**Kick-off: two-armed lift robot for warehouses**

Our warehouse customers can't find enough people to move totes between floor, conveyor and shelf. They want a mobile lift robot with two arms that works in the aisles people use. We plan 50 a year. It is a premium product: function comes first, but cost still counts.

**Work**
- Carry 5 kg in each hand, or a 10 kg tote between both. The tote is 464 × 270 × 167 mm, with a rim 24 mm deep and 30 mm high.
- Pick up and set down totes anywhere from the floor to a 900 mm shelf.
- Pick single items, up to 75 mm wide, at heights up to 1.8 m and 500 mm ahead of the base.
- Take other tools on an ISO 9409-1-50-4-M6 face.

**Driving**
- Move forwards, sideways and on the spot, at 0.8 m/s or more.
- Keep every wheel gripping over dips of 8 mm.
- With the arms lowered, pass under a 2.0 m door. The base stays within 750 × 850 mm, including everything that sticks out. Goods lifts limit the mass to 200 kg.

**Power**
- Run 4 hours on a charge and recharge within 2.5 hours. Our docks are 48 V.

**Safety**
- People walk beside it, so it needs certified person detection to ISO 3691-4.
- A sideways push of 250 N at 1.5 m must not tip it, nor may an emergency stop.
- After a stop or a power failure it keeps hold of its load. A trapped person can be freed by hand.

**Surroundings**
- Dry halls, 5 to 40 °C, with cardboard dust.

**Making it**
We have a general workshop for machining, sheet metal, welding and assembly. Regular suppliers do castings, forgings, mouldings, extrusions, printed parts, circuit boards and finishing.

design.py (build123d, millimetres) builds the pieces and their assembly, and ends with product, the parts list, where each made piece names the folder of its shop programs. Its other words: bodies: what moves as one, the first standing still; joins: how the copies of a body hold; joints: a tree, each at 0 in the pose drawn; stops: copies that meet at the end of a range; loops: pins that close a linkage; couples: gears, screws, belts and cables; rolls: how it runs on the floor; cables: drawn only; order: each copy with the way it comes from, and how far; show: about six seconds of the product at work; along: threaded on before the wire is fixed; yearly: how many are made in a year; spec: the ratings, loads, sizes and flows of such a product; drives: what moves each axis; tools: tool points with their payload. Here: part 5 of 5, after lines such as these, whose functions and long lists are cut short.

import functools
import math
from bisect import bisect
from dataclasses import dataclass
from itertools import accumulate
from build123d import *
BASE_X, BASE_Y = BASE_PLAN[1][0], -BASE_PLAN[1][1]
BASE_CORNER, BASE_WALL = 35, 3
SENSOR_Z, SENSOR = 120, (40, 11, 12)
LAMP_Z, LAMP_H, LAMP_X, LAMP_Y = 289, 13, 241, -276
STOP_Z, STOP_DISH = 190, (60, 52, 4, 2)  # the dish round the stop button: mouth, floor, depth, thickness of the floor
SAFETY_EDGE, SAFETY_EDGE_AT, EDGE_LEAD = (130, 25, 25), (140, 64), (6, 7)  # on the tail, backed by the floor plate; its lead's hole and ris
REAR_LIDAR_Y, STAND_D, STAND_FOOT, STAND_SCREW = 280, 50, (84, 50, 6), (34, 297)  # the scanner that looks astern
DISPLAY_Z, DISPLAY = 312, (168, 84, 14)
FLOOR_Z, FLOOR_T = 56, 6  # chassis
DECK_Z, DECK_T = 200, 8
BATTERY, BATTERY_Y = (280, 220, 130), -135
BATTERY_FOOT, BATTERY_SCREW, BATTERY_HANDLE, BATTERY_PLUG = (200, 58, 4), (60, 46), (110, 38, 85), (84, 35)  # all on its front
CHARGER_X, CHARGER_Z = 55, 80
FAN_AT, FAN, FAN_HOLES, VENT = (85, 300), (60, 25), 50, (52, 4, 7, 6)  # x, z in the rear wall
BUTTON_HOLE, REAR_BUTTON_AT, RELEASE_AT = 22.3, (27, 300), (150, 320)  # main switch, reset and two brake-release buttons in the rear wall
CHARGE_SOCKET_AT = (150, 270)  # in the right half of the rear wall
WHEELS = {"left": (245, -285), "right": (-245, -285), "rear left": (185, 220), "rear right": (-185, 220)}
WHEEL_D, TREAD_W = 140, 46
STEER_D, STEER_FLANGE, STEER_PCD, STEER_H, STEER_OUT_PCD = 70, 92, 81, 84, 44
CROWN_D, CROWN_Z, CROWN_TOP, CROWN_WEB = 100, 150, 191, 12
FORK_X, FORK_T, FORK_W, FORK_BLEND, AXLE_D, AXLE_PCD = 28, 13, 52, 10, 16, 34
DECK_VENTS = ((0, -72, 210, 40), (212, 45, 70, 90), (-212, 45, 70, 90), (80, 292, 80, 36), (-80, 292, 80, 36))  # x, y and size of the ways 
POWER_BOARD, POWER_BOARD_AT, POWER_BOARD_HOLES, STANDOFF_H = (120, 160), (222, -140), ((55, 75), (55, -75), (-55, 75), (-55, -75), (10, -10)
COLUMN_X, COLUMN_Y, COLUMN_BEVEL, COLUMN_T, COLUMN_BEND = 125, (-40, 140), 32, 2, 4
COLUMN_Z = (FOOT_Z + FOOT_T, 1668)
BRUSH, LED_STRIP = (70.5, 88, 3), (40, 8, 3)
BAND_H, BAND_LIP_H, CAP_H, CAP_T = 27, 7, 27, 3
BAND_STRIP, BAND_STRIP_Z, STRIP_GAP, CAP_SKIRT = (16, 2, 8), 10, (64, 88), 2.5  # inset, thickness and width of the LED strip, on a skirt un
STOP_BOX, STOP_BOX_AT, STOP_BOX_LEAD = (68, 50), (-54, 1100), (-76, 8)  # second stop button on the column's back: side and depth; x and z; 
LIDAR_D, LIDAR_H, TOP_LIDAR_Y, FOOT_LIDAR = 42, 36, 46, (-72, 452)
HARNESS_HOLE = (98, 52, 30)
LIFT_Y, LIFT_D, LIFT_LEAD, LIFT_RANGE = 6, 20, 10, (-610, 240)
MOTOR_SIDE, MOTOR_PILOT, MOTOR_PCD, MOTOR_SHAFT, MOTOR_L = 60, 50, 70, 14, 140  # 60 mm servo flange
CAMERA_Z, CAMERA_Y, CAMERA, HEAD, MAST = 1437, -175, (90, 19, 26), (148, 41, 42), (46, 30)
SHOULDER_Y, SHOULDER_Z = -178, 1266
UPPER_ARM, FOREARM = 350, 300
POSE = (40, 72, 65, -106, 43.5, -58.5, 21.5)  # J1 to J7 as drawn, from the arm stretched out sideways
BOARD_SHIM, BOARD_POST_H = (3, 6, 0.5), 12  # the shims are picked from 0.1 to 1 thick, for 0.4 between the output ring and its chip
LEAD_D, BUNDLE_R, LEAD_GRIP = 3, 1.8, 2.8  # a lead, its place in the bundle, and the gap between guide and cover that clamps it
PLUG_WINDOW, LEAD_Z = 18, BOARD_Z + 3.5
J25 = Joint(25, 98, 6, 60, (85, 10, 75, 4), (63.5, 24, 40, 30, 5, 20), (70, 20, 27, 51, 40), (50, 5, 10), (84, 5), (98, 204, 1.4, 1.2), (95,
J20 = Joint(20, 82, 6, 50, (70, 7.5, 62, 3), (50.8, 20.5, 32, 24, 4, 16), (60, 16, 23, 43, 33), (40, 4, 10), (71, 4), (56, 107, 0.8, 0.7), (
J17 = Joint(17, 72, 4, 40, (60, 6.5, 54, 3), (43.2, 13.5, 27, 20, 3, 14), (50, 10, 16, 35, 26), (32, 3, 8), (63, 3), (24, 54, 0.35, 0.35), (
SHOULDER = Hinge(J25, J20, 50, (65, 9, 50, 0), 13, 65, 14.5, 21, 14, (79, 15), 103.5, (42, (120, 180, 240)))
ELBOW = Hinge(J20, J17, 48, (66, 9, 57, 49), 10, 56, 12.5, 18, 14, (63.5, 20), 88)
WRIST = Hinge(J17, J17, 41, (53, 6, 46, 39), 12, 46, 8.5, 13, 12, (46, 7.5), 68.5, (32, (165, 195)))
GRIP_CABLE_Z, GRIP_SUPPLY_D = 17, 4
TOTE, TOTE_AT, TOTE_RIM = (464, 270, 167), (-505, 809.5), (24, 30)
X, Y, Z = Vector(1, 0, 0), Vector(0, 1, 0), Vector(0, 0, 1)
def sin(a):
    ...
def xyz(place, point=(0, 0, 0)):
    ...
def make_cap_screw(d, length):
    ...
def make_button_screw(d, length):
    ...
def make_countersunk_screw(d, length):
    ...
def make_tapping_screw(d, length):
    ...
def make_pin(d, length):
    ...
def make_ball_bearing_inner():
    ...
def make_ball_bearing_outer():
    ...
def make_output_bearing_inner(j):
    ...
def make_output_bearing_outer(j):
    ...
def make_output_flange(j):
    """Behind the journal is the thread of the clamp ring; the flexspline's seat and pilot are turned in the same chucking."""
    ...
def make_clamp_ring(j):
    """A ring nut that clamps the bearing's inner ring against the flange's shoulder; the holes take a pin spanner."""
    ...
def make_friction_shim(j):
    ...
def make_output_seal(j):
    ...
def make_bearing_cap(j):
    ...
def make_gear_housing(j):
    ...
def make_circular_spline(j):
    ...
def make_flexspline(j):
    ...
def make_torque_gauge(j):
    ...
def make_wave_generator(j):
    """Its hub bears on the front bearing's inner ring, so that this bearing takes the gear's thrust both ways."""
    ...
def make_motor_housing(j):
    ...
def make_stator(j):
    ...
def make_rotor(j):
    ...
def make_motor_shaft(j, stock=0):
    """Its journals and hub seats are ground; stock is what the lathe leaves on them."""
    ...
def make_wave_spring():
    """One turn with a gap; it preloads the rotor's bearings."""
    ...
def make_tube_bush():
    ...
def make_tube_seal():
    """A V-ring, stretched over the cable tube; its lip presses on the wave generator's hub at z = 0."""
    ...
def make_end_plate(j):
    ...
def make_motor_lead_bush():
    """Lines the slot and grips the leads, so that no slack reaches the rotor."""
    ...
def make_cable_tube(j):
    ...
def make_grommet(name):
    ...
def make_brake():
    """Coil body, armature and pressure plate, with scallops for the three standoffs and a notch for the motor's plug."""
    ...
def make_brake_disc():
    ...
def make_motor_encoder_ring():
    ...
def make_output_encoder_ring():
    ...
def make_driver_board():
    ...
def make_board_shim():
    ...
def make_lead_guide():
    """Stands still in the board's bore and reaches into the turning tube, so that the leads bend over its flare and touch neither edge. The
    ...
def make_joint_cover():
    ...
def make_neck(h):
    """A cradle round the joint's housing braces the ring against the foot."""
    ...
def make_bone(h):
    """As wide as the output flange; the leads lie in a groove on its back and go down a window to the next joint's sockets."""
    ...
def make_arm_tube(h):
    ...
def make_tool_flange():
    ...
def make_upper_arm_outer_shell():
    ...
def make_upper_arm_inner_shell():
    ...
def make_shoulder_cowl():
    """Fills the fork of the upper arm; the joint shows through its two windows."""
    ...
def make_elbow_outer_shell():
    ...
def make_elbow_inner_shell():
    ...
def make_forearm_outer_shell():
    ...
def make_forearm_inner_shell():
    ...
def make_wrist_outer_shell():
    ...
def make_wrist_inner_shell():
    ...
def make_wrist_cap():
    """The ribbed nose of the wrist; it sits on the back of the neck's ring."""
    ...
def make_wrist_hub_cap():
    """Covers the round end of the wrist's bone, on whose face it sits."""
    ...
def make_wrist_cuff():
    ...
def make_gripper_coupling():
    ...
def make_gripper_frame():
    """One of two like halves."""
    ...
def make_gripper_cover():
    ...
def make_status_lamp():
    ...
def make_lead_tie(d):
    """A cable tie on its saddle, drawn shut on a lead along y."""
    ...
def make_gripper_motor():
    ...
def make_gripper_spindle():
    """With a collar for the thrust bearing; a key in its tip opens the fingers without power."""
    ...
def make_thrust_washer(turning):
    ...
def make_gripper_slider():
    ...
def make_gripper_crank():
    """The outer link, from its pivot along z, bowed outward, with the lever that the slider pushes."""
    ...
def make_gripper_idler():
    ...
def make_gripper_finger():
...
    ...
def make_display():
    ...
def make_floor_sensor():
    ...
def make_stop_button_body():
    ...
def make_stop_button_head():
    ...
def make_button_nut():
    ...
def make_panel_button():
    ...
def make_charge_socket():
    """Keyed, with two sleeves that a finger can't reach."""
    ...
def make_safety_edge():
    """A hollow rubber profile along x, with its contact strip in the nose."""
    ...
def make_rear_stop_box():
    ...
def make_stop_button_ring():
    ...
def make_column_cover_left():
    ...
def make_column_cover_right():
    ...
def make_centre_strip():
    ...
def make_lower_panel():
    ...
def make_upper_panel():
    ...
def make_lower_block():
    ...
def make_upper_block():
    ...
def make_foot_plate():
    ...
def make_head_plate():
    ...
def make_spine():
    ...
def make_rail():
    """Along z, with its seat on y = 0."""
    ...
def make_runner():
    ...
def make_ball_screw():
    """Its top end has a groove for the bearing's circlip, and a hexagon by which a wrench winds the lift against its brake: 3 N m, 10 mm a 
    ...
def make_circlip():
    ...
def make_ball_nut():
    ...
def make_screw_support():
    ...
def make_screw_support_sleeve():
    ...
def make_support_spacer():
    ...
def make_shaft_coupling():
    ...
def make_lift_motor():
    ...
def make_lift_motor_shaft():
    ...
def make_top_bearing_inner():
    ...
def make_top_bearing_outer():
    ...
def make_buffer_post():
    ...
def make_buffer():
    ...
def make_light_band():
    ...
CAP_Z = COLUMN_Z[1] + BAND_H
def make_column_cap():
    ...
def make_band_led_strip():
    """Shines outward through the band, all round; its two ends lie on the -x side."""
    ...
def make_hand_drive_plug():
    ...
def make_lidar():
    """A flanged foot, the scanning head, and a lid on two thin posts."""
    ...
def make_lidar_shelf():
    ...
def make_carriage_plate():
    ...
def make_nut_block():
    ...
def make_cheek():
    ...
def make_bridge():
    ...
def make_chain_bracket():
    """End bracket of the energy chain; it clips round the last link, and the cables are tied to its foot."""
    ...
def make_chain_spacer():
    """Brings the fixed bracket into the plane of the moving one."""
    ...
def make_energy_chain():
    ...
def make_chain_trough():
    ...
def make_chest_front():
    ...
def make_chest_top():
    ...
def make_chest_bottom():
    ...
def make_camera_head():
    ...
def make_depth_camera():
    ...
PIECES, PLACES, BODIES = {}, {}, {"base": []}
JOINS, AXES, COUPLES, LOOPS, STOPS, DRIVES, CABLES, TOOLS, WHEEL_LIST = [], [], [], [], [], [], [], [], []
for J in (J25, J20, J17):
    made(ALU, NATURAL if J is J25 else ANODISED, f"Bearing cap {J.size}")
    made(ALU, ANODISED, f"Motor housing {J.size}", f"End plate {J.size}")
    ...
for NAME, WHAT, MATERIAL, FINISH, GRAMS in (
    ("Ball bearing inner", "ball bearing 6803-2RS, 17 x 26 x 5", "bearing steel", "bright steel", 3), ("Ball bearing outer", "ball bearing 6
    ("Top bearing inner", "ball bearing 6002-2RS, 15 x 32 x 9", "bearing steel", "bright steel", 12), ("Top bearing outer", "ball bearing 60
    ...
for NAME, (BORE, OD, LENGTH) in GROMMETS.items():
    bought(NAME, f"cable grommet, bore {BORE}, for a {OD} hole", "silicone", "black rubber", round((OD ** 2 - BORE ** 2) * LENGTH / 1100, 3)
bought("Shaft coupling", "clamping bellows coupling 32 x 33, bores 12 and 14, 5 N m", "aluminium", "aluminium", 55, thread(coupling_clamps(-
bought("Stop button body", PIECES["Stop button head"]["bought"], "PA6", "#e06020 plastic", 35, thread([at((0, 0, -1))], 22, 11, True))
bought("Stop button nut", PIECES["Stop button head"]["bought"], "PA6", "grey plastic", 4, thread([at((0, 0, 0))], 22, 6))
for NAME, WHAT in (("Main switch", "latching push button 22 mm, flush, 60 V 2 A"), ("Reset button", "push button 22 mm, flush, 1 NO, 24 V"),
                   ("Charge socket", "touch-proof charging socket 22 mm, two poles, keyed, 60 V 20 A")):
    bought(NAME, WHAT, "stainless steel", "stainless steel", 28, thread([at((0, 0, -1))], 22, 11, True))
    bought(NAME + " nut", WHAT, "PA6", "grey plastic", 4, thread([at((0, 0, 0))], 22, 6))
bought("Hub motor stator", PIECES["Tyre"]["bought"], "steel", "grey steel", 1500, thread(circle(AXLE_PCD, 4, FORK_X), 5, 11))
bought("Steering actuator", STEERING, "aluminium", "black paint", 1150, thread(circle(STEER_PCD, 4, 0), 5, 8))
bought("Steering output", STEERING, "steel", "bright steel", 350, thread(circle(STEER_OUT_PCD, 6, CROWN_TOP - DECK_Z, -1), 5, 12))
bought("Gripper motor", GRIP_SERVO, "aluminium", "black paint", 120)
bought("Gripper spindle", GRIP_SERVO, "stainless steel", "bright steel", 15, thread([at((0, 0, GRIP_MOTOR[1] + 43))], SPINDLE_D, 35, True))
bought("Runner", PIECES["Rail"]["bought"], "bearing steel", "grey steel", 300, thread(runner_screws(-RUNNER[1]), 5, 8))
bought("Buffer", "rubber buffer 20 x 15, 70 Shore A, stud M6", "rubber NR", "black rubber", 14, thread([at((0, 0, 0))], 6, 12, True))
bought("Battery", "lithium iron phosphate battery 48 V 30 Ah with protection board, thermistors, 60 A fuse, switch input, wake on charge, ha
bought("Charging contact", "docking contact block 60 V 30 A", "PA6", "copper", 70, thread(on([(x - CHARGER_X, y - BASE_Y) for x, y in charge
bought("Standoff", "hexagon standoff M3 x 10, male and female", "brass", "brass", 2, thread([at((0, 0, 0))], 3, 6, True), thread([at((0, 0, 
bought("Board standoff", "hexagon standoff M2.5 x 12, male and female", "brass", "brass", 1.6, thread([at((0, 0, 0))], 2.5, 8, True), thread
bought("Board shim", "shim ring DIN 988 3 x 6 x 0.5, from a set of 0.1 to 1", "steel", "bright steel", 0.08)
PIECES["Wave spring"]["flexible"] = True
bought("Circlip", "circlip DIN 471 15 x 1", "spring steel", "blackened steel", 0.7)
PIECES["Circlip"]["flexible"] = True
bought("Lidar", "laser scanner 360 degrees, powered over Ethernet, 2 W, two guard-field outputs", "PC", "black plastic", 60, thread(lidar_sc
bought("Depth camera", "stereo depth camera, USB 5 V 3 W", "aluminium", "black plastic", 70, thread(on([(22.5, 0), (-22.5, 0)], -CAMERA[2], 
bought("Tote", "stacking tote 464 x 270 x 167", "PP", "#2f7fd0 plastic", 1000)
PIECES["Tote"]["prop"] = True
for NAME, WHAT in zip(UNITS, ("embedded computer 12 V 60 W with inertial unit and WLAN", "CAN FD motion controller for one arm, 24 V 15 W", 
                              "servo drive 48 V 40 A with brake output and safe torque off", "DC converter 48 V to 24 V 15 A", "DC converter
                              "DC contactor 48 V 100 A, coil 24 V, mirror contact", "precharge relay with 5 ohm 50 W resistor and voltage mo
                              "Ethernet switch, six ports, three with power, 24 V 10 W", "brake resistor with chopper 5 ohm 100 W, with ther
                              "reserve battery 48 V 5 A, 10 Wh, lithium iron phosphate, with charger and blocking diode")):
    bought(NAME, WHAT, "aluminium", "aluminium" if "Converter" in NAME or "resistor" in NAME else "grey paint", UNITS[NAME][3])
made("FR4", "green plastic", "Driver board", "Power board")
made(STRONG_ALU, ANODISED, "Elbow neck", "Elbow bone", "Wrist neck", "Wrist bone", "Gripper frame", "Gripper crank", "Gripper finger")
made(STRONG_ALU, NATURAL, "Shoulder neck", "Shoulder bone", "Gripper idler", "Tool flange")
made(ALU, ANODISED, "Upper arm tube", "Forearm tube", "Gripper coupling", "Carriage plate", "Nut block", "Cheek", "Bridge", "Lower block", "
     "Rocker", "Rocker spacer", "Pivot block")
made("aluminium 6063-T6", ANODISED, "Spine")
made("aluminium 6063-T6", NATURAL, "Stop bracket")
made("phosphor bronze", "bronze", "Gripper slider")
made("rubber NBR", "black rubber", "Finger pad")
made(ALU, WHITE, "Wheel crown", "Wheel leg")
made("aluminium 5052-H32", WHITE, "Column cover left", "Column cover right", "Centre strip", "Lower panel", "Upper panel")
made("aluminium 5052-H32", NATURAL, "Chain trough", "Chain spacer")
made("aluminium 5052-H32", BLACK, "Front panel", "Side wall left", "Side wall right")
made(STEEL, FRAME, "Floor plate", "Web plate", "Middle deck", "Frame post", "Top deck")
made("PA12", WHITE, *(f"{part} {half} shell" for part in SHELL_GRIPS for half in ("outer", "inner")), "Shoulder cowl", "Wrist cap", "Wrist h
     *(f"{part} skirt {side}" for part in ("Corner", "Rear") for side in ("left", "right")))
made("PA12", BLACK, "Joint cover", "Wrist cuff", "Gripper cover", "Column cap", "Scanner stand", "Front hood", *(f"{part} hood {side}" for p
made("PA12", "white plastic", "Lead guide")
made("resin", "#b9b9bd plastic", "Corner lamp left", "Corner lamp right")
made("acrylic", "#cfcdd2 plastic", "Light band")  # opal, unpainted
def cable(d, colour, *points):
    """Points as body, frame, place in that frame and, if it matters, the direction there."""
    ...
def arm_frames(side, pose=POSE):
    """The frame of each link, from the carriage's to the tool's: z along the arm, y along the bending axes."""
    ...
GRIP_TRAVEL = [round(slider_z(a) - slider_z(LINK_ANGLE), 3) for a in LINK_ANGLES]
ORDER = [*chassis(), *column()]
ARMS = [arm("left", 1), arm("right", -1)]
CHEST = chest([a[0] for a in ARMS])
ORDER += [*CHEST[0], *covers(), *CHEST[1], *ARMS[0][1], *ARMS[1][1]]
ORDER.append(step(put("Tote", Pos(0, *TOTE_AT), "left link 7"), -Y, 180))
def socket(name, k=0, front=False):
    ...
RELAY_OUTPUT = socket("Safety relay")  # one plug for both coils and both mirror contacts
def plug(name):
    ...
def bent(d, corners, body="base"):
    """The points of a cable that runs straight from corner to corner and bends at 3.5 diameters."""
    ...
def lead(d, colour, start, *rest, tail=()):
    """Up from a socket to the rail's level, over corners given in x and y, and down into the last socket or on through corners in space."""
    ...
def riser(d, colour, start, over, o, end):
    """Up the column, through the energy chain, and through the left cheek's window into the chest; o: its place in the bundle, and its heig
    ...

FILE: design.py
# Supply rails
#   48 V, 60 A, 10 mm2: battery with its own fuse and protection board, woken by the main switch -> power board, which fuses every branch.
#   Charging, 16 A, 2.5 mm2: docking contacts -> third contactor, closed by an arm controller only at the dock -> 20 A fuse -> battery.
#   The touch-proof socket in the tail joins behind that contactor, so a hand charger reaches and wakes a flat battery with nothing on board powered.
#   48 V drives, 10 mm2: power board -> two contactors in series -> power board -> each arm 15 A (1.5 mm2), lift 20 A (2.5 mm2), wheels 30 A (4 mm2), brake chopper 10 A.
#   The precharge unit bridges the second contactor with 5 ohm (11 A at most), and lets it close when the rail has reached 90%.
#   24 V, 15 A: converter -> safety relay and contactor coils, arm controllers, Ethernet switch (which feeds the three scanners) and fans.
#   12 V, 12 A: converter -> main computer, which feeds the display, the floor sensors and the depth camera (5 V) over their data cables.
#   48 V rescue, 5 A: power board, ahead of the contactors -> reserve battery, which takes over when the main one is flat -> two hold-to-run buttons. The left one feeds only logic and brakes of the arm joints, through the bus
#   cables; their motors are shorted, so that the arms give way slowly. The right one lifts all four wheel brakes. A 2.5 key in its spindle opens a gripper.
#   The lift needs no power: a 10 socket wrench through the column's cap winds it against its brake, which holds again when the hand stops.
#   Arm motors (7 A running, 15 A peak) with thermistors, brakes, both encoder rings and the torque gauge: the joint's own driver board. Supply (red) and return (black),
#   three cores of 0.5 mm2 each, and CAN FD (green) go from board to board through the hollow shafts; their flat plugs pass on edge. An arm's controller keeps it under 700 W.
#   Grippers and their lamps: their built-in 48 V driver, which ends the bus, on the two wrist loops from the board of J7.
#   Lift motor, brake and encoder: lift drive, one hybrid cable. Hub motors with brakes and steering actuators: one two-axis drive a wheel, hybrid cables.
#   Corner lamps and light band: 24 V outputs of the arm controllers, which stay on after a stop.
#   Both stop buttons, the guard fields of the front and rear scanners (together all round) and both safety edges, two channels each: safety relay. Its instant output makes
#   all drives ramp down (the base at 1 m/s2); after 1.5 s it takes the torque off the wheel and lift drives and drops both contactors, and all brakes close.
#   For docking, at 0.1 m/s, the rear field shrinks and the edges guard the tail: they give 15, and the base stops in 8.
#   It resets only if both mirror contacts have closed. The computers stay on.
def harness():
    px, py, pz = BATTERY_PLUG[0], BATTERY_Y - BATTERY[1] / 2 - 14, FLOOR_Z + FLOOR_T + BATTERY_PLUG[1]
    for o, colour, stud in ((5, "red", plug("battery")), (-5, "black", plug("return"))):
        cable(7, colour, *bent(7, [(px + o, py, pz), (px + o, -295, pz), *((*p, 295 - o) for p in ((px + o, -295), (114 + o, -245), (116 + o, -150), stud[:2])), stud]))
    x, y, z = plug("charger")
    dock, live, tail = socket("Contactor", 2), socket("Contactor", 2), DECK_VENTS[-1][1] - 4
    cable(4, "red", *bent(4, [(CHARGER_X, BASE_Y - 30, 84), (CHARGER_X, tail, 84), (CHARGER_X, tail, 290), (*dock[:2], 300), dock]))
    lead(4, "red", live, (x - 4, 60), (x - 4, y, z))
    lead(3, "yellow", socket("Arm controller", 1), socket("Contactor", 2))
    cable(4, "black", *bent(4, [(-CHARGER_X, BASE_Y - 30, 84), (-CHARGER_X, tail, 84), (-CHARGER_X, tail, 318), (150, 250, 318), (x + 4, 110, 318), (x + 4, y, 318), (x + 4, y, z)]))
    bx, bz = CHARGE_SOCKET_AT  # the socket joins the battery's side of the third contactor
    for o, colour, start, over in ((4, "red", live, [(60, 200)]), (-4, "black", (x + 4, y, z), [(x + 4, 110), (150, 262)])):
        lead(4, colour, start, *over, (-100, 235), [o - bx, 278, bz], [o - bx, BASE_Y - 30, bz])
    bx, bz = REAR_BUTTON_AT
    cable(3.5, "grey", *bent(3.5, [(px - 13, py, pz), (px - 13, -295, pz), (px - 13, -295, 320), (28, -120, 320), (56, 30, 320), (bx, 180, 320), (bx, 260, bz), (bx, BASE_Y - 30, bz)]))
    lead(3.5, "grey", socket("Safety relay"), (-bx, 225), [-bx, 270, bz], [-bx, BASE_Y - 30, bz])
    rescue, torque_off = ([socket("Wheel drive", k) for k in range(len(WHEELS))] for _ in range(2))
    lead(3, "yellow", socket("Safety relay", 0, True), (-176, -40), torque_off[0])
    for d, colour, chain in ((3.5, "grey", rescue), (3, "yellow", torque_off)):  # both are looped through all four wheel drives
        for a, b in zip(chain, chain[1:]):
            lead(d, colour, a, b)
    bx, bz = RELEASE_AT
    lead(4, "grey", plug("rescue"), (244, 60), (172, 100), (172, 160), socket("Reserve battery"))
    for s, users in ((1, [socket("Arm controller", k) for k in (0, 1)]), (-1, rescue[-1:])):
        lead(4, "grey", socket("Reserve battery", 0, True), (s * 110, 245), [s * bx, 275, bz], [s * bx, BASE_Y - 30, bz])
        for start in users:
            lead(4, "grey", start, (start[0], 60), (s * 172, 100), (s * 172, 160), (s * bx, 235), [s * bx, 275, bz], [s * bx, BASE_Y - 30, bz])
    lead(7, "red", plug("to contactors"), (172, 10), (110, 100), socket("Contactor"))
    lead(7, "red", socket("Contactor"), socket("Contactor", 1))
    lead(7, "orange", socket("Contactor", 1), (-48, 75), (100, 75), (180, -20), plug("from contactors"))
    lead(5, "orange", socket("Contactor", 1), socket("Precharge unit"))
    lead(3, "yellow", socket("Safety relay"), socket("Precharge unit"))
    for unit, k, over in (("Arm controller", 0, (60, 60)), ("Arm controller", 1, (66, 60)), ("Lift drive", 0, (-175, 85))):  # quick stop, and for the lift safe torque off
        lead(3, "yellow", socket("Safety relay"), over, socket(unit, k))
    lead(5, "red", plug("24 V"), socket("Converter 24 V"))
    lead(5, "red", plug("12 V"), socket("Converter 12 V"))
    lead(5, "orange", plug("chopper"), (190, -20), socket("Brake resistor"))
    lead(8, "orange", plug("lift"), (90, -95), (-60, -45), socket("Lift drive"))
    lead(9, "orange", plug("wheels"), (100, -100), (-120, -100), socket("Wheel drive"))
    for d, colour in ((9, "orange"), (3, "green")):
        for k in range(len(WHEELS) - 1):
            lead(d, colour, socket("Wheel drive", k, True), socket("Wheel drive", k + 1))
    lead(7, "black", socket("Lift drive"), (-90, 56), [-90, LIFT_Y, 280], [-MOTOR_SIDE / 2, LIFT_Y, 280])
    for k, (name, (x, y)) in enumerate(WHEELS.items()):
        over = ([(-165, -195), (100, -200), (185, -205)], [], [(-240, -20), (-100, 110), (60, 200)], [(-267, 100)])[k]
        lead(6, "black", socket("Wheel drive", k), *over, (x + 22, y, DECK_Z + STEER_H))
        fork, steer = Pos(x, y, 0) * Rot(0, 0, 180 * (x < 0)), name + " steer"
        lead(6, "black", socket("Wheel drive", k), *over, (x, y), [x, y, DECK_Z + 10], tail=[
            (steer, fork, (0, 0, CROWN_Z + 34), -Z), (steer, fork, (-20, 0, CROWN_Z + 14), -X), (steer, fork, (-46, 0, CROWN_Z + 14), -X), (steer, fork, (-69, 0, 140), -Z),
            (steer, fork, (-69, 0, WHEEL_D / 2 + 22), -Z), (steer, fork, (-47, 0, WHEEL_D / 2), X), (steer, fork, (-FORK_X, 0, WHEEL_D / 2), X)])
    lead(4, "brown", socket("Converter 24 V"), (100, 95), socket("Safety relay"))
    lead(4, "brown", socket("Converter 24 V"), (60, 60), (-60, 60), socket("Ethernet switch"))
    lead(5, "yellow", socket("Converter 12 V"), (100, -25), (0, -80), socket("Main computer"))
    for k, s in enumerate((1, -1)):
        lead(4, "brown", socket("Converter 24 V"), (90, -30), socket("Arm controller", k))
        lead(3, "yellow", RELAY_OUTPUT, socket("Contactor", k))
        lead(4, "blue", socket("Ethernet switch"), (-60, -70), socket("Arm controller", k))
        lead(3.5, "grey", socket("Converter 24 V"), (175, 130), (175, 200), (s * FAN_AT[0], 210), [s * FAN_AT[0], 285, FAN_AT[1]], [s * FAN_AT[0], BASE_Y - BASE_WALL - FAN[1], FAN_AT[1]])
        lead(3.5, "grey", socket("Arm controller", k), (s * 130, -200), (s * 205, -205), [s * 262, -232, LAMP_Z], [s * 284, LAMP_Y, LAMP_Z], [s * (BASE_X - BASE_WALL - 0.5 - LED_STRIP[2]), LAMP_Y - 12, LAMP_Z])
        lead(3, "black", socket("Main computer"), (s * 48, -290), [s * 48, -290, 135], [*xyz(sensor_place(s), (0, 0, -24))], [*xyz(sensor_place(s), (0, 0, 0.5 - SENSOR[2]))])
        ex, ez = s * SAFETY_EDGE_AT[0], SAFETY_EDGE_AT[1] + EDGE_LEAD[1]
        lead(3, "yellow", socket("Safety relay"), (-100, 110), (s * 100, tail), [s * 100, tail, 110], [ex, BASE_Y - 28, ez], [ex, BASE_Y, ez])
        j1 = xyz(arm_frames(s)[0], (0, 0, -SHOULDER.neck - J25.brake_z - LEAD_Z))
        for d, colour, start, o, dz in ((6.5, "red", plug(("left arm", "right arm")[k]), (3.5 * s, -3, 3.5 * s - 8), -3), (3, "green", socket("Arm controller", k), (3.5 * s, 2.5, 1.7 * s + 3), 3)):
            riser(d, colour, start, [(195, -20)] if colour == "red" else [], o, [(j1[0], SHOULDER_Y + 52, SHOULDER_Z + dz), (j1[0], SHOULDER_Y + 20, SHOULDER_Z + dz)])
    lead(4, "blue", socket("Ethernet switch"), socket("Main computer"))
    lead(3, "green", socket("Arm controller"), (-100, -20), socket("Lift drive"))
    lead(3, "green", socket("Lift drive"), socket("Wheel drive"))
    lead(4, "yellow", socket("Safety relay", 0, True), (-112, -60), (-112, -262), (-62, -300), [-62, -300, STOP_Z], [-7, -300, STOP_Z])
    lead(4, "black", socket("Main computer"), (-52, -290), [-52, -BASE_Y + DISPLAY[2], DISPLAY_Z + 20])
    mast, (x, y, _) = CAMERA_Y + HEAD[2] / 2, HARNESS_HOLE
    riser(3.5, "black", socket("Main computer"), [(70, -50)], (0, 4, 9), [(0, mast, 1280), (0, mast, CAMERA_Z)])
    lead(3, "black", socket("Ethernet switch"), (-x, y), [-x, y, CAP_Z - 5], [0, TOP_LIDAR_Y, CAP_Z - 5], [0, TOP_LIDAR_Y, CAP_Z + CAP_H])
    for o, colour, unit in ((1.6, "black", "Ethernet switch"), (-1.6, "yellow", "Safety relay")):  # data and guard-field outputs of the two low scanners
        lead(3, colour, socket(unit), (-x + 6, y - o), [-x + 6, y - o, 500], [-30, -14 - o, FOOT_LIDAR[1] + 25], [o, -14 - o, FOOT_LIDAR[1] + 9], [o, FOOT_LIDAR[0] + LIDAR_D / 2, FOOT_LIDAR[1] + 9])
        lead(3, colour, socket(unit), (-60, 70), (o, REAR_LIDAR_Y - 2), [o, REAR_LIDAR_Y - 2, FOOT_LIDAR[1]])
    (bx, _), bz = STOP_BOX_LEAD, STOP_BOX_AT[1]
    lead(4, "yellow", socket("Safety relay"), (-x, y + 8), [-x, y + 8, 700], [bx, 110, 900], [bx, 110, bz], [bx, COLUMN_Y[1], bz])
    z = COLUMN_Z[1] + BAND_STRIP_Z + BAND_STRIP[2] / 2
    lead(3, "grey", socket("Arm controller", 1), (-70, -60), (-x - 3, y + 2), [-x - 3, y + 2, z], [BAND_STRIP[0] + 1 - COLUMN_X, STRIP_GAP[1], z])


harness()


def reach(shift, elbow):
    """J1 to J7 that shift the hand from its place as drawn without turning it, with the elbow toward the given point."""
    frames = arm_frames(1)
    hand, shoulder = Pos(*shift) * frames[7], frames[0].position
    line = hand.position - shoulder
    along = (UPPER_ARM ** 2 - FOREARM ** 2 + line.length ** 2) / (2 * line.length)
    out = line.cross(elbow - shoulder).cross(line).normalized()
    marks = (shoulder + line.normalized() * along + out * math.sqrt(UPPER_ARM ** 2 - along ** 2), hand.position, (hand * Pos(0, 0, 100)).position, (hand * Pos(100, 0, 0)).position)
    angles = [0] * 8
    for k, mark in zip((0, 2, 4, 6), marks):
        p = (arm_frames(1, angles)[k].inverse() * Pos(mark)).position - Z * (0, UPPER_ARM, FOREARM, 0)[k // 2]
        bend = math.copysign(1, POSE[k + 1]) if k < 6 else 1
        angles[k:k + 2] = math.degrees(math.atan2(bend * p.Y, bend * p.X)), bend * p.get_angle(Z)
    return angles[:7]


def carry(t):
    """The joints at t of the way from the carrying pose to the floor."""
    shift = Vector(0, -FLOOR_REACH * sin(90 * t), (-TOTE_AT[1] - LIFT_RANGE[0] - 9) * t * t)
    angles = reach(shift, arm_frames(1)[4].position + Vector(*ELBOW_SWING) * t)
    return {"lift": round((LIFT_RANGE[0] + 10) * t, 2), **{f"{name} J{k + 1}": round(a - POSE[k], 3) for name in ("left", "right") for k, a in enumerate(angles)}}


FLOOR_REACH, ELBOW_SWING, STRIDES = 150, (260, -160, 60), 40
STEERS = [f"{name} steer" for name in WHEELS]
SHOW = [{"move": dict(zip(STEERS, (50, -50, -50, 50))), "seconds": 0.5}, {"move": dict.fromkeys(STEERS, 0), "seconds": 0.5}, {"move": {"roll": 500}, "seconds": 1.2},
        *({"move": carry(k / STRIDES), "seconds": 4 / STRIDES, "steady": True} for k in range(1, STRIDES + 1)),
        {"move": {**carry(1), "left grip": GRIP_TRAVEL[1], "right grip": GRIP_TRAVEL[1]}, "seconds": 0.7}]


def copies(name, piece):
    return [place * piece for place in PLACES[name]]


if __name__ == "__main__":
    assembly = Compound(children=[
        *copies("Floor plate", make_floor_plate()),  # Floor plate
        *copies("Middle deck", make_middle_deck()),  # Middle deck
        *copies("Top deck", make_top_deck()),  # Top deck
        *copies("Web plate", make_web_plate()),  # Web plate
        *copies("Frame post", make_frame_post()),  # Frame post
        *copies("Rocker", make_rocker()),  # Rocker
        *copies("Rocker spacer", make_rocker_spacer()),  # Rocker spacer
        *copies("Pivot block", make_pivot_block()),  # Pivot block
        *copies("Pivot bush", make_pivot_bush()),  # Pivot bush
        *copies("Battery", make_battery()),  # Battery
        *copies("Main computer", make_unit("Main computer")),  # Main computer
        *copies("Arm controller", make_unit("Arm controller")),  # Arm controller
        *copies("Wheel drive", make_unit("Wheel drive")),  # Wheel drive
        *copies("Lift drive", make_unit("Lift drive")),  # Lift drive
        *copies("Converter 24 V", make_unit("Converter 24 V")),  # Converter 24 V
        *copies("Converter 12 V", make_unit("Converter 12 V")),  # Converter 12 V
        *copies("Safety relay", make_unit("Safety relay")),  # Safety relay
        *copies("Contactor", make_unit("Contactor")),  # Contactor
        *copies("Precharge unit", make_unit("Precharge unit")),  # Precharge unit
        *copies("Ethernet switch", make_unit("Ethernet switch")),  # Ethernet switch
        *copies("Brake resistor", make_unit("Brake resistor")),  # Brake resistor
        *copies("Reserve battery", make_unit("Reserve battery")),  # Reserve battery
        *copies("Standoff", make_standoff(3, STANDOFF_H, 6)),  # Standoff
        *copies("Power board", make_power_board()),  # Power board
        *copies("Charging contact", make_charging_contact()),  # Charging contact
        *copies("Steering actuator", make_steering_actuator()),  # Steering actuator
        *copies("Steering output", make_steering_output()),  # Steering output
        *copies("Wheel crown", make_wheel_crown()),  # Wheel crown
        *copies("Wheel leg", make_wheel_leg()),  # Wheel leg
        *copies("Hub motor stator", make_hub_motor_stator()),  # Hub motor stator
        *copies("Hub motor rotor", make_hub_motor_rotor()),  # Hub motor rotor
        *copies("Tyre", make_tyre()),  # Tyre
        *copies("Foot plate", make_foot_plate()),  # Foot plate
        *copies("Head plate", make_head_plate()),  # Head plate
        *copies("Carriage plate", make_carriage_plate()),  # Carriage plate
        *copies("Support spacer", make_support_spacer()),  # Support spacer
        *copies("Lift motor", make_lift_motor()),  # Lift motor
        *copies("Lift motor shaft", make_lift_motor_shaft()),  # Lift motor shaft
        *copies("Ball screw", make_ball_screw()),  # Ball screw
        *copies("Ball nut", make_ball_nut()),  # Ball nut
        *copies("Shaft coupling", make_shaft_coupling()),  # Shaft coupling
        *copies("Screw support", make_screw_support()),  # Screw support
        *copies("Screw support sleeve", make_screw_support_sleeve()),  # Screw support sleeve
        *copies("Top bearing outer", make_top_bearing_outer()),  # Top bearing outer
        *copies("Top bearing inner", make_top_bearing_inner()),  # Top bearing inner
        *copies("Circlip", make_circlip()),  # Circlip
        *copies("Spine", make_spine()),  # Spine
        *copies("Rail", make_rail()),  # Rail
        *copies("Runner", make_runner()),  # Runner
        *copies("Chain trough", make_chain_trough()),  # Chain trough
        *copies("Nut block", make_nut_block()),  # Nut block
        *copies("Buffer post", make_buffer_post()),  # Buffer post
        *copies("Buffer", make_buffer()),  # Buffer
        *copies("Harness grommet", make_grommet("Harness grommet")),  # Harness grommet
        *copies("Lower block", make_lower_block()),  # Lower block
        *copies("Upper block", make_upper_block()),  # Upper block
        *copies("Centre strip", make_centre_strip()),  # Centre strip
        *copies("Lower panel", make_lower_panel()),  # Lower panel
        *copies("Lidar shelf", make_lidar_shelf()),  # Lidar shelf
        *copies("Scanner grommet", make_grommet("Scanner grommet")),  # Scanner grommet
        *copies("Lidar", make_lidar()),  # Lidar
        *copies("Upper panel", make_upper_panel()),  # Upper panel
        *copies("Motor housing 25", make_motor_housing(J25)),  # Motor housing 25
        *copies("Stator 25", make_stator(J25)),  # Stator 25
        *copies("End plate 25", make_end_plate(J25)),  # End plate 25
        *copies("Circular spline 25", make_circular_spline(J25)),  # Circular spline 25
        *copies("Gear housing 25", make_gear_housing(J25)),  # Gear housing 25
        *copies("Bearing cap 25", make_bearing_cap(J25)),  # Bearing cap 25
        *copies("Output seal 25", make_output_seal(J25)),  # Output seal 25
        *copies("Motor shaft 25", make_motor_shaft(J25)),  # Motor shaft 25
        *copies("Rotor 25", make_rotor(J25)),  # Rotor 25
        *copies("Wave generator 25", make_wave_generator(J25)),  # Wave generator 25
        *copies("Output flange 25", make_output_flange(J25)),  # Output flange 25
        *copies("Friction shim 25", make_friction_shim(J25)),  # Friction shim 25
        *copies("Flexspline 25", make_flexspline(J25)),  # Flexspline 25
        *copies("Torque gauge 25", make_torque_gauge(J25)),  # Torque gauge 25
        *copies("Cable tube 25", make_cable_tube(J25)),  # Cable tube 25
        *copies("Clamp ring 25", make_clamp_ring(J25)),  # Clamp ring 25
        *copies("Ball bearing outer", make_ball_bearing_outer()),  # Ball bearing outer
        *copies("Ball bearing inner", make_ball_bearing_inner()),  # Ball bearing inner
        *copies("Wave spring", make_wave_spring()),  # Wave spring
        *copies("Output bearing outer 25", make_output_bearing_outer(J25)),  # Output bearing outer 25
        *copies("Output bearing inner 25", make_output_bearing_inner(J25)),  # Output bearing inner 25
        *copies("Brake 25", make_brake()),  # Brake 25
        *copies("Brake disc 25", make_brake_disc()),  # Brake disc 25
        *copies("Motor encoder ring", make_motor_encoder_ring()),  # Motor encoder ring
        *copies("Output encoder ring", make_output_encoder_ring()),  # Output encoder ring
        *copies("Tube bush", make_tube_bush()),  # Tube bush
        *copies("Tube seal", make_tube_seal()),  # Tube seal
        *copies("Motor lead bush", make_motor_lead_bush()),  # Motor lead bush
        *copies("Gauge lead bush", make_grommet("Gauge lead bush")),  # Gauge lead bush
        *copies("Flange bush", make_grommet("Flange bush")),  # Flange bush
        *copies("Board standoff", make_standoff(2.5, BOARD_POST_H, 8)),  # Board standoff
        *copies("Board shim", make_board_shim()),  # Board shim
        *copies("Lead guide", make_lead_guide()),  # Lead guide
        *copies("Driver board", make_driver_board()),  # Driver board
        *copies("Joint cover", make_joint_cover()),  # Joint cover
        *copies("Motor housing 20", make_motor_housing(J20)),  # Motor housing 20
        *copies("Stator 20", make_stator(J20)),  # Stator 20
        *copies("End plate 20", make_end_plate(J20)),  # End plate 20
        *copies("Circular spline 20", make_circular_spline(J20)),  # Circular spline 20
        *copies("Gear housing 20", make_gear_housing(J20)),  # Gear housing 20
        *copies("Bearing cap 20", make_bearing_cap(J20)),  # Bearing cap 20
        *copies("Output seal 20", make_output_seal(J20)),  # Output seal 20
        *copies("Motor shaft 20", make_motor_shaft(J20)),  # Motor shaft 20
        *copies("Rotor 20", make_rotor(J20)),  # Rotor 20
        *copies("Wave generator 20", make_wave_generator(J20)),  # Wave generator 20
        *copies("Output flange 20", make_output_flange(J20)),  # Output flange 20
        *copies("Friction shim 20", make_friction_shim(J20)),  # Friction shim 20
        *copies("Flexspline 20", make_flexspline(J20)),  # Flexspline 20
        *copies("Torque gauge 20", make_torque_gauge(J20)),  # Torque gauge 20
        *copies("Cable tube 20", make_cable_tube(J20)),  # Cable tube 20
        *copies("Clamp ring 20", make_clamp_ring(J20)),  # Clamp ring 20
        *copies("Output bearing outer 20", make_output_bearing_outer(J20)),  # Output bearing outer 20
        *copies("Output bearing inner 20", make_output_bearing_inner(J20)),  # Output bearing inner 20
        *copies("Brake 20", make_brake()),  # Brake 20
        *copies("Brake disc 20", make_brake_disc()),  # Brake disc 20
        *copies("Motor housing 17", make_motor_housing(J17)),  # Motor housing 17
        *copies("Stator 17", make_stator(J17)),  # Stator 17
        *copies("End plate 17", make_end_plate(J17)),  # End plate 17
        *copies("Circular spline 17", make_circular_spline(J17)),  # Circular spline 17
        *copies("Gear housing 17", make_gear_housing(J17)),  # Gear housing 17
        *copies("Bearing cap 17", make_bearing_cap(J17)),  # Bearing cap 17
        *copies("Output seal 17", make_output_seal(J17)),  # Output seal 17
        *copies("Motor shaft 17", make_motor_shaft(J17)),  # Motor shaft 17
        *copies("Rotor 17", make_rotor(J17)),  # Rotor 17
        *copies("Wave generator 17", make_wave_generator(J17)),  # Wave generator 17
        *copies("Output flange 17", make_output_flange(J17)),  # Output flange 17
        *copies("Friction shim 17", make_friction_shim(J17)),  # Friction shim 17
        *copies("Flexspline 17", make_flexspline(J17)),  # Flexspline 17
        *copies("Torque gauge 17", make_torque_gauge(J17)),  # Torque gauge 17
        *copies("Cable tube 17", make_cable_tube(J17)),  # Cable tube 17
        *copies("Clamp ring 17", make_clamp_ring(J17)),  # Clamp ring 17
        *copies("Output bearing outer 17", make_output_bearing_outer(J17)),  # Output bearing outer 17
        *copies("Output bearing inner 17", make_output_bearing_inner(J17)),  # Output bearing inner 17
        *copies("Brake 17", make_brake()),  # Brake 17
        *copies("Brake disc 17", make_brake_disc()),  # Brake disc 17
        *copies("Cheek", make_cheek()),  # Cheek
        *copies("Shoulder neck", make_neck(SHOULDER)),  # Shoulder neck
        *copies("Shoulder cowl", make_shoulder_cowl()),  # Shoulder cowl
        *copies("Shoulder bone", make_bone(SHOULDER)),  # Shoulder bone
        *copies("Upper arm outer shell", make_upper_arm_outer_shell()),  # Upper arm outer shell
        *copies("Upper arm inner shell", make_upper_arm_inner_shell()),  # Upper arm inner shell
        *copies("Upper arm tube", make_arm_tube(ELBOW)),  # Upper arm tube
        *copies("Elbow neck", make_neck(ELBOW)),  # Elbow neck
        *copies("Elbow outer shell", make_elbow_outer_shell()),  # Elbow outer shell
        *copies("Elbow inner shell", make_elbow_inner_shell()),  # Elbow inner shell
        *copies("Elbow bone", make_bone(ELBOW)),  # Elbow bone
        *copies("Forearm outer shell", make_forearm_outer_shell()),  # Forearm outer shell
        *copies("Forearm inner shell", make_forearm_inner_shell()),  # Forearm inner shell
        *copies("Forearm tube", make_arm_tube(WRIST)),  # Forearm tube
        *copies("Wrist neck", make_neck(WRIST)),  # Wrist neck
        *copies("Wrist cap", make_wrist_cap()),  # Wrist cap
        *copies("Wrist outer shell", make_wrist_outer_shell()),  # Wrist outer shell
        *copies("Wrist inner shell", make_wrist_inner_shell()),  # Wrist inner shell
        *copies("Wrist bone", make_bone(WRIST)),  # Wrist bone
        *copies("Wrist cuff", make_wrist_cuff()),  # Wrist cuff
        *copies("Wrist hub cap", make_wrist_hub_cap()),  # Wrist hub cap
        *copies("Supply lead tie", make_lead_tie(GRIP_SUPPLY_D)),  # Supply lead tie
        *copies("Bus lead tie", make_lead_tie(LEAD_D)),  # Bus lead tie
        *copies("Tool flange", make_tool_flange()),  # Tool flange
        *copies("Gripper frame", make_gripper_frame()),  # Gripper frame
        *copies("Gripper motor", make_gripper_motor()),  # Gripper motor
        *copies("Gripper spindle", make_gripper_spindle()),  # Gripper spindle
        *copies("Gripper slider", make_gripper_slider()),  # Gripper slider
        *copies("Thrust bearing shaft washer", make_thrust_washer(True)),  # Thrust bearing shaft washer
        *copies("Thrust bearing housing washer", make_thrust_washer(False)),  # Thrust bearing housing washer
        *copies("Gripper crank", make_gripper_crank()),  # Gripper crank
        *copies("Gripper idler", make_gripper_idler()),  # Gripper idler
        *copies("Gripper finger", make_gripper_finger()),  # Gripper finger
        *copies("Finger pad", make_finger_pad()),  # Finger pad
        *copies("Gripper coupling", make_gripper_coupling()),  # Gripper coupling
        *copies("Gripper cover", make_gripper_cover()),  # Gripper cover
        *copies("Status lamp", make_status_lamp()),  # Status lamp
        *copies("Bridge", make_bridge()),  # Bridge
        *copies("Chain bracket", make_chain_bracket()),  # Chain bracket
        *copies("Energy chain", make_energy_chain()),  # Energy chain
        *copies("Chain spacer", make_chain_spacer()),  # Chain spacer
        *copies("Camera head", make_camera_head()),  # Camera head
        *copies("Depth camera", make_depth_camera()),  # Depth camera
        *copies("Chest top", make_chest_top()),  # Chest top
        *copies("Chest bottom", make_chest_bottom()),  # Chest bottom
        *copies("Chest front", make_chest_front()),  # Chest front
        *copies("Column cover left", make_column_cover_left()),  # Column cover left
        *copies("Brush strip", make_brush_strip()),  # Brush strip
        *copies("LED strip", make_led_strip()),  # LED strip
        *copies("Column cover right", make_column_cover_right()),  # Column cover right
        *copies("Light band", make_light_band()),  # Light band
        *copies("Column cap", make_column_cap()),  # Column cap
        *copies("Band LED strip", make_band_led_strip()),  # Band LED strip
        *copies("Hand drive plug", make_hand_drive_plug()),  # Hand drive plug
        *copies("Rear stop box", make_rear_stop_box()),  # Rear stop box
        *copies("Rear stop head", make_stop_button_head()),  # Rear stop head
        *copies("Stop lead grommet", make_grommet("Stop lead grommet")),  # Stop lead grommet
        *copies("Scanner stand", make_scanner_stand()),  # Scanner stand
        *copies("Safety edge", make_safety_edge()),  # Safety edge
        *copies("Charge socket", make_charge_socket()),  # Charge socket
        *copies("Charge socket nut", make_button_nut()),  # Charge socket nut
        *copies("Front skirt", make_front_skirt()),  # Front skirt
        *copies("Stop bracket", make_stop_bracket()),  # Stop bracket
        *copies("Floor sensor", make_floor_sensor()),  # Floor sensor
        *copies("Stop button ring", make_stop_button_ring()),  # Stop button ring
        *copies("Stop button body", make_stop_button_body()),  # Stop button body
        *copies("Stop button head", make_stop_button_head()),  # Stop button head
        *copies("Stop button nut", make_button_nut()),  # Stop button nut
        *copies("Front hood", make_front_hood()),  # Front hood
        *copies("Front panel", make_front_panel()),  # Front panel
        *copies("Display", make_display()),  # Display
        *copies("Corner skirt left", make_corner_skirt_left()),  # Corner skirt left
        *copies("Corner lamp left", make_corner_lamp_left()),  # Corner lamp left
        *copies("Rear hood left", make_rear_hood_left()),  # Rear hood left
        *copies("Side wall left", make_side_wall_left()),  # Side wall left
        *copies("Main switch", make_panel_button()),  # Main switch
        *copies("Main switch nut", make_button_nut()),  # Main switch nut
        *copies("Release button", make_panel_button()),  # Release button
        *copies("Release button nut", make_button_nut()),  # Release button nut
        *copies("Rear skirt left", make_rear_skirt_left()),  # Rear skirt left
        *copies("Corner hood left", make_corner_hood_left()),  # Corner hood left
        *copies("Fan", make_fan()),  # Fan
        *copies("Filter frame", make_filter_frame()),  # Filter frame
        *copies("Filter cover", make_filter_cover()),  # Filter cover
        *copies("Corner skirt right", make_corner_skirt_right()),  # Corner skirt right
        *copies("Corner lamp right", make_corner_lamp_right()),  # Corner lamp right
        *copies("Rear hood right", make_rear_hood_right()),  # Rear hood right
        *copies("Side wall right", make_side_wall_right()),  # Side wall right
        *copies("Reset button", make_panel_button()),  # Reset button
        *copies("Reset button nut", make_button_nut()),  # Reset button nut
        *copies("Rear skirt right", make_rear_skirt_right()),  # Rear skirt right
        *copies("Corner hood right", make_corner_hood_right()),  # Corner hood right
        *copies("Tote", make_tote()),  # Tote
        *copies("Bright screw M4x35", make_cap_screw(4, 35)),  # Bright screw M4x35
        *copies("Bright screw M4x50", make_cap_screw(4, 50)),  # Bright screw M4x50

        *copies("Button screw M3x8", make_button_screw(3, 8)),  # Button screw M3x8
        *copies("Button screw M4x12", make_button_screw(4, 12)),  # Button screw M4x12
        *copies("Button screw M4x8", make_button_screw(4, 8)),  # Button screw M4x8
        *copies("Countersunk screw M3x8", make_countersunk_screw(3, 8)),  # Countersunk screw M3x8
        *copies("Pin 3x10", make_pin(3, 10)),  # Pin 3x10
        *copies("Pin 3x12", make_pin(3, 12)),  # Pin 3x12
        *copies("Pin 4x10", make_pin(4, 10)),  # Pin 4x10
        *copies("Pin 4x22", make_pin(4, 22)),  # Pin 4x22
        *copies("Pin 4x24", make_pin(4, 24)),  # Pin 4x24
        *copies("Pin 5x16", make_pin(5, 16)),  # Pin 5x16
        *copies("Pin 6x10", make_pin(6, 10)),  # Pin 6x10
        *copies("Pin 6x20", make_pin(6, 20)),  # Pin 6x20
        *copies("Pin 16x100", make_pin(16, 100)),  # Pin 16x100
        *copies("Screw M10x25", make_cap_screw(10, 25)),  # Screw M10x25
        *copies("Screw M2.5x8", make_cap_screw(2.5, 8)),  # Screw M2.5x8
        *copies("Screw M3x10", make_cap_screw(3, 10)),  # Screw M3x10
        *copies("Screw M3x12", make_cap_screw(3, 12)),  # Screw M3x12
        *copies("Screw M3x14", make_cap_screw(3, 14)),  # Screw M3x14
        *copies("Screw M3x20", make_cap_screw(3, 20)),  # Screw M3x20
        *copies("Screw M3x22", make_cap_screw(3, 22)),  # Screw M3x22
        *copies("Screw M3x40", make_cap_screw(3, 40)),  # Screw M3x40
        *copies("Screw M3x45", make_cap_screw(3, 45)),  # Screw M3x45
        *copies("Screw M3x55", make_cap_screw(3, 55)),  # Screw M3x55
        *copies("Screw M3x6", make_cap_screw(3, 6)),  # Screw M3x6
        *copies("Screw M3x8", make_cap_screw(3, 8)),  # Screw M3x8
        *copies("Screw M4x10", make_cap_screw(4, 10)),  # Screw M4x10
        *copies("Screw M4x12", make_cap_screw(4, 12)),  # Screw M4x12
        *copies("Screw M4x14", make_cap_screw(4, 14)),  # Screw M4x14
        *copies("Screw M4x16", make_cap_screw(4, 16)),  # Screw M4x16
        *copies("Screw M4x18", make_cap_screw(4, 18)),  # Screw M4x18
        *copies("Screw M4x20", make_cap_screw(4, 20)),  # Screw M4x20
        *copies("Screw M4x22", make_cap_screw(4, 22)),  # Screw M4x22
        *copies("Screw M4x25", make_cap_screw(4, 25)),  # Screw M4x25
        *copies("Screw M5x14", make_cap_screw(5, 14)),  # Screw M5x14
        *copies("Screw M5x16", make_cap_screw(5, 16)),  # Screw M5x16
        *copies("Screw M5x18", make_cap_screw(5, 18)),  # Screw M5x18
        *copies("Screw M5x20", make_cap_screw(5, 20)),  # Screw M5x20
        *copies("Screw M5x22", make_cap_screw(5, 22)),  # Screw M5x22
        *copies("Screw M5x12", make_cap_screw(5, 12)),  # Screw M5x12
        *copies("Screw M5x45", make_cap_screw(5, 45)),  # Screw M5x45
        *copies("Screw M5x70", make_cap_screw(5, 70)),  # Screw M5x70
        *copies("Screw M6x12", make_cap_screw(6, 12)),  # Screw M6x12
        *copies("Screw M6x14", make_cap_screw(6, 14)),  # Screw M6x14
        *copies("Screw M6x22", make_cap_screw(6, 22)),  # Screw M6x22
        *copies("Screw M6x25", make_cap_screw(6, 25)),  # Screw M6x25
        *copies("Screw M6x60", make_cap_screw(6, 60)),  # Screw M6x60
        *copies("Screw M8x25", make_cap_screw(8, 25)),  # Screw M8x25
        *copies("Screw M8x40", make_cap_screw(8, 40)),  # Screw M8x40
        *copies("Screw M8x45", make_cap_screw(8, 45)),  # Screw M8x45
        *copies("Tapping screw 2.9x13", make_tapping_screw(2.9, 13)),  # Tapping screw 2.9x13
        *copies("Tapping screw 4.2x13", make_tapping_screw(4.2, 13)),  # Tapping screw 4.2x13
        *copies("Tapping screw 4.2x16", make_tapping_screw(4.2, 16)),  # Tapping screw 4.2x16
    ])

product = {
    "name": "Dual-arm lift robot on a steered base",
    "yearly": 50,
    "pieces": PIECES, "bodies": BODIES, "joins": JOINS, "joints": AXES, "stops": STOPS, "loops": LOOPS, "couples": COUPLES, "drives": DRIVES, "tools": TOOLS,
    "rolls": {"along": [0, -1, 0], "wheels": WHEEL_LIST},
    "cables": CABLES,
    "order": ORDER,
    "show": SHOW,
    # Carrying 10 kg at full height it stands to 16 degrees, with the rocker on its stop; with both loaded arms stretched out ahead, to 12 (2.1 m/s2, where the wheel brakes give 1.5).
    "spec": {"grams": 158000, "volts": 48, "size": [None, None, 1758], "run_hours": 4, "mates": [["Tool flange-1", "PCD 50"], ["Tool flange-2", "PCD 50"]]},
}
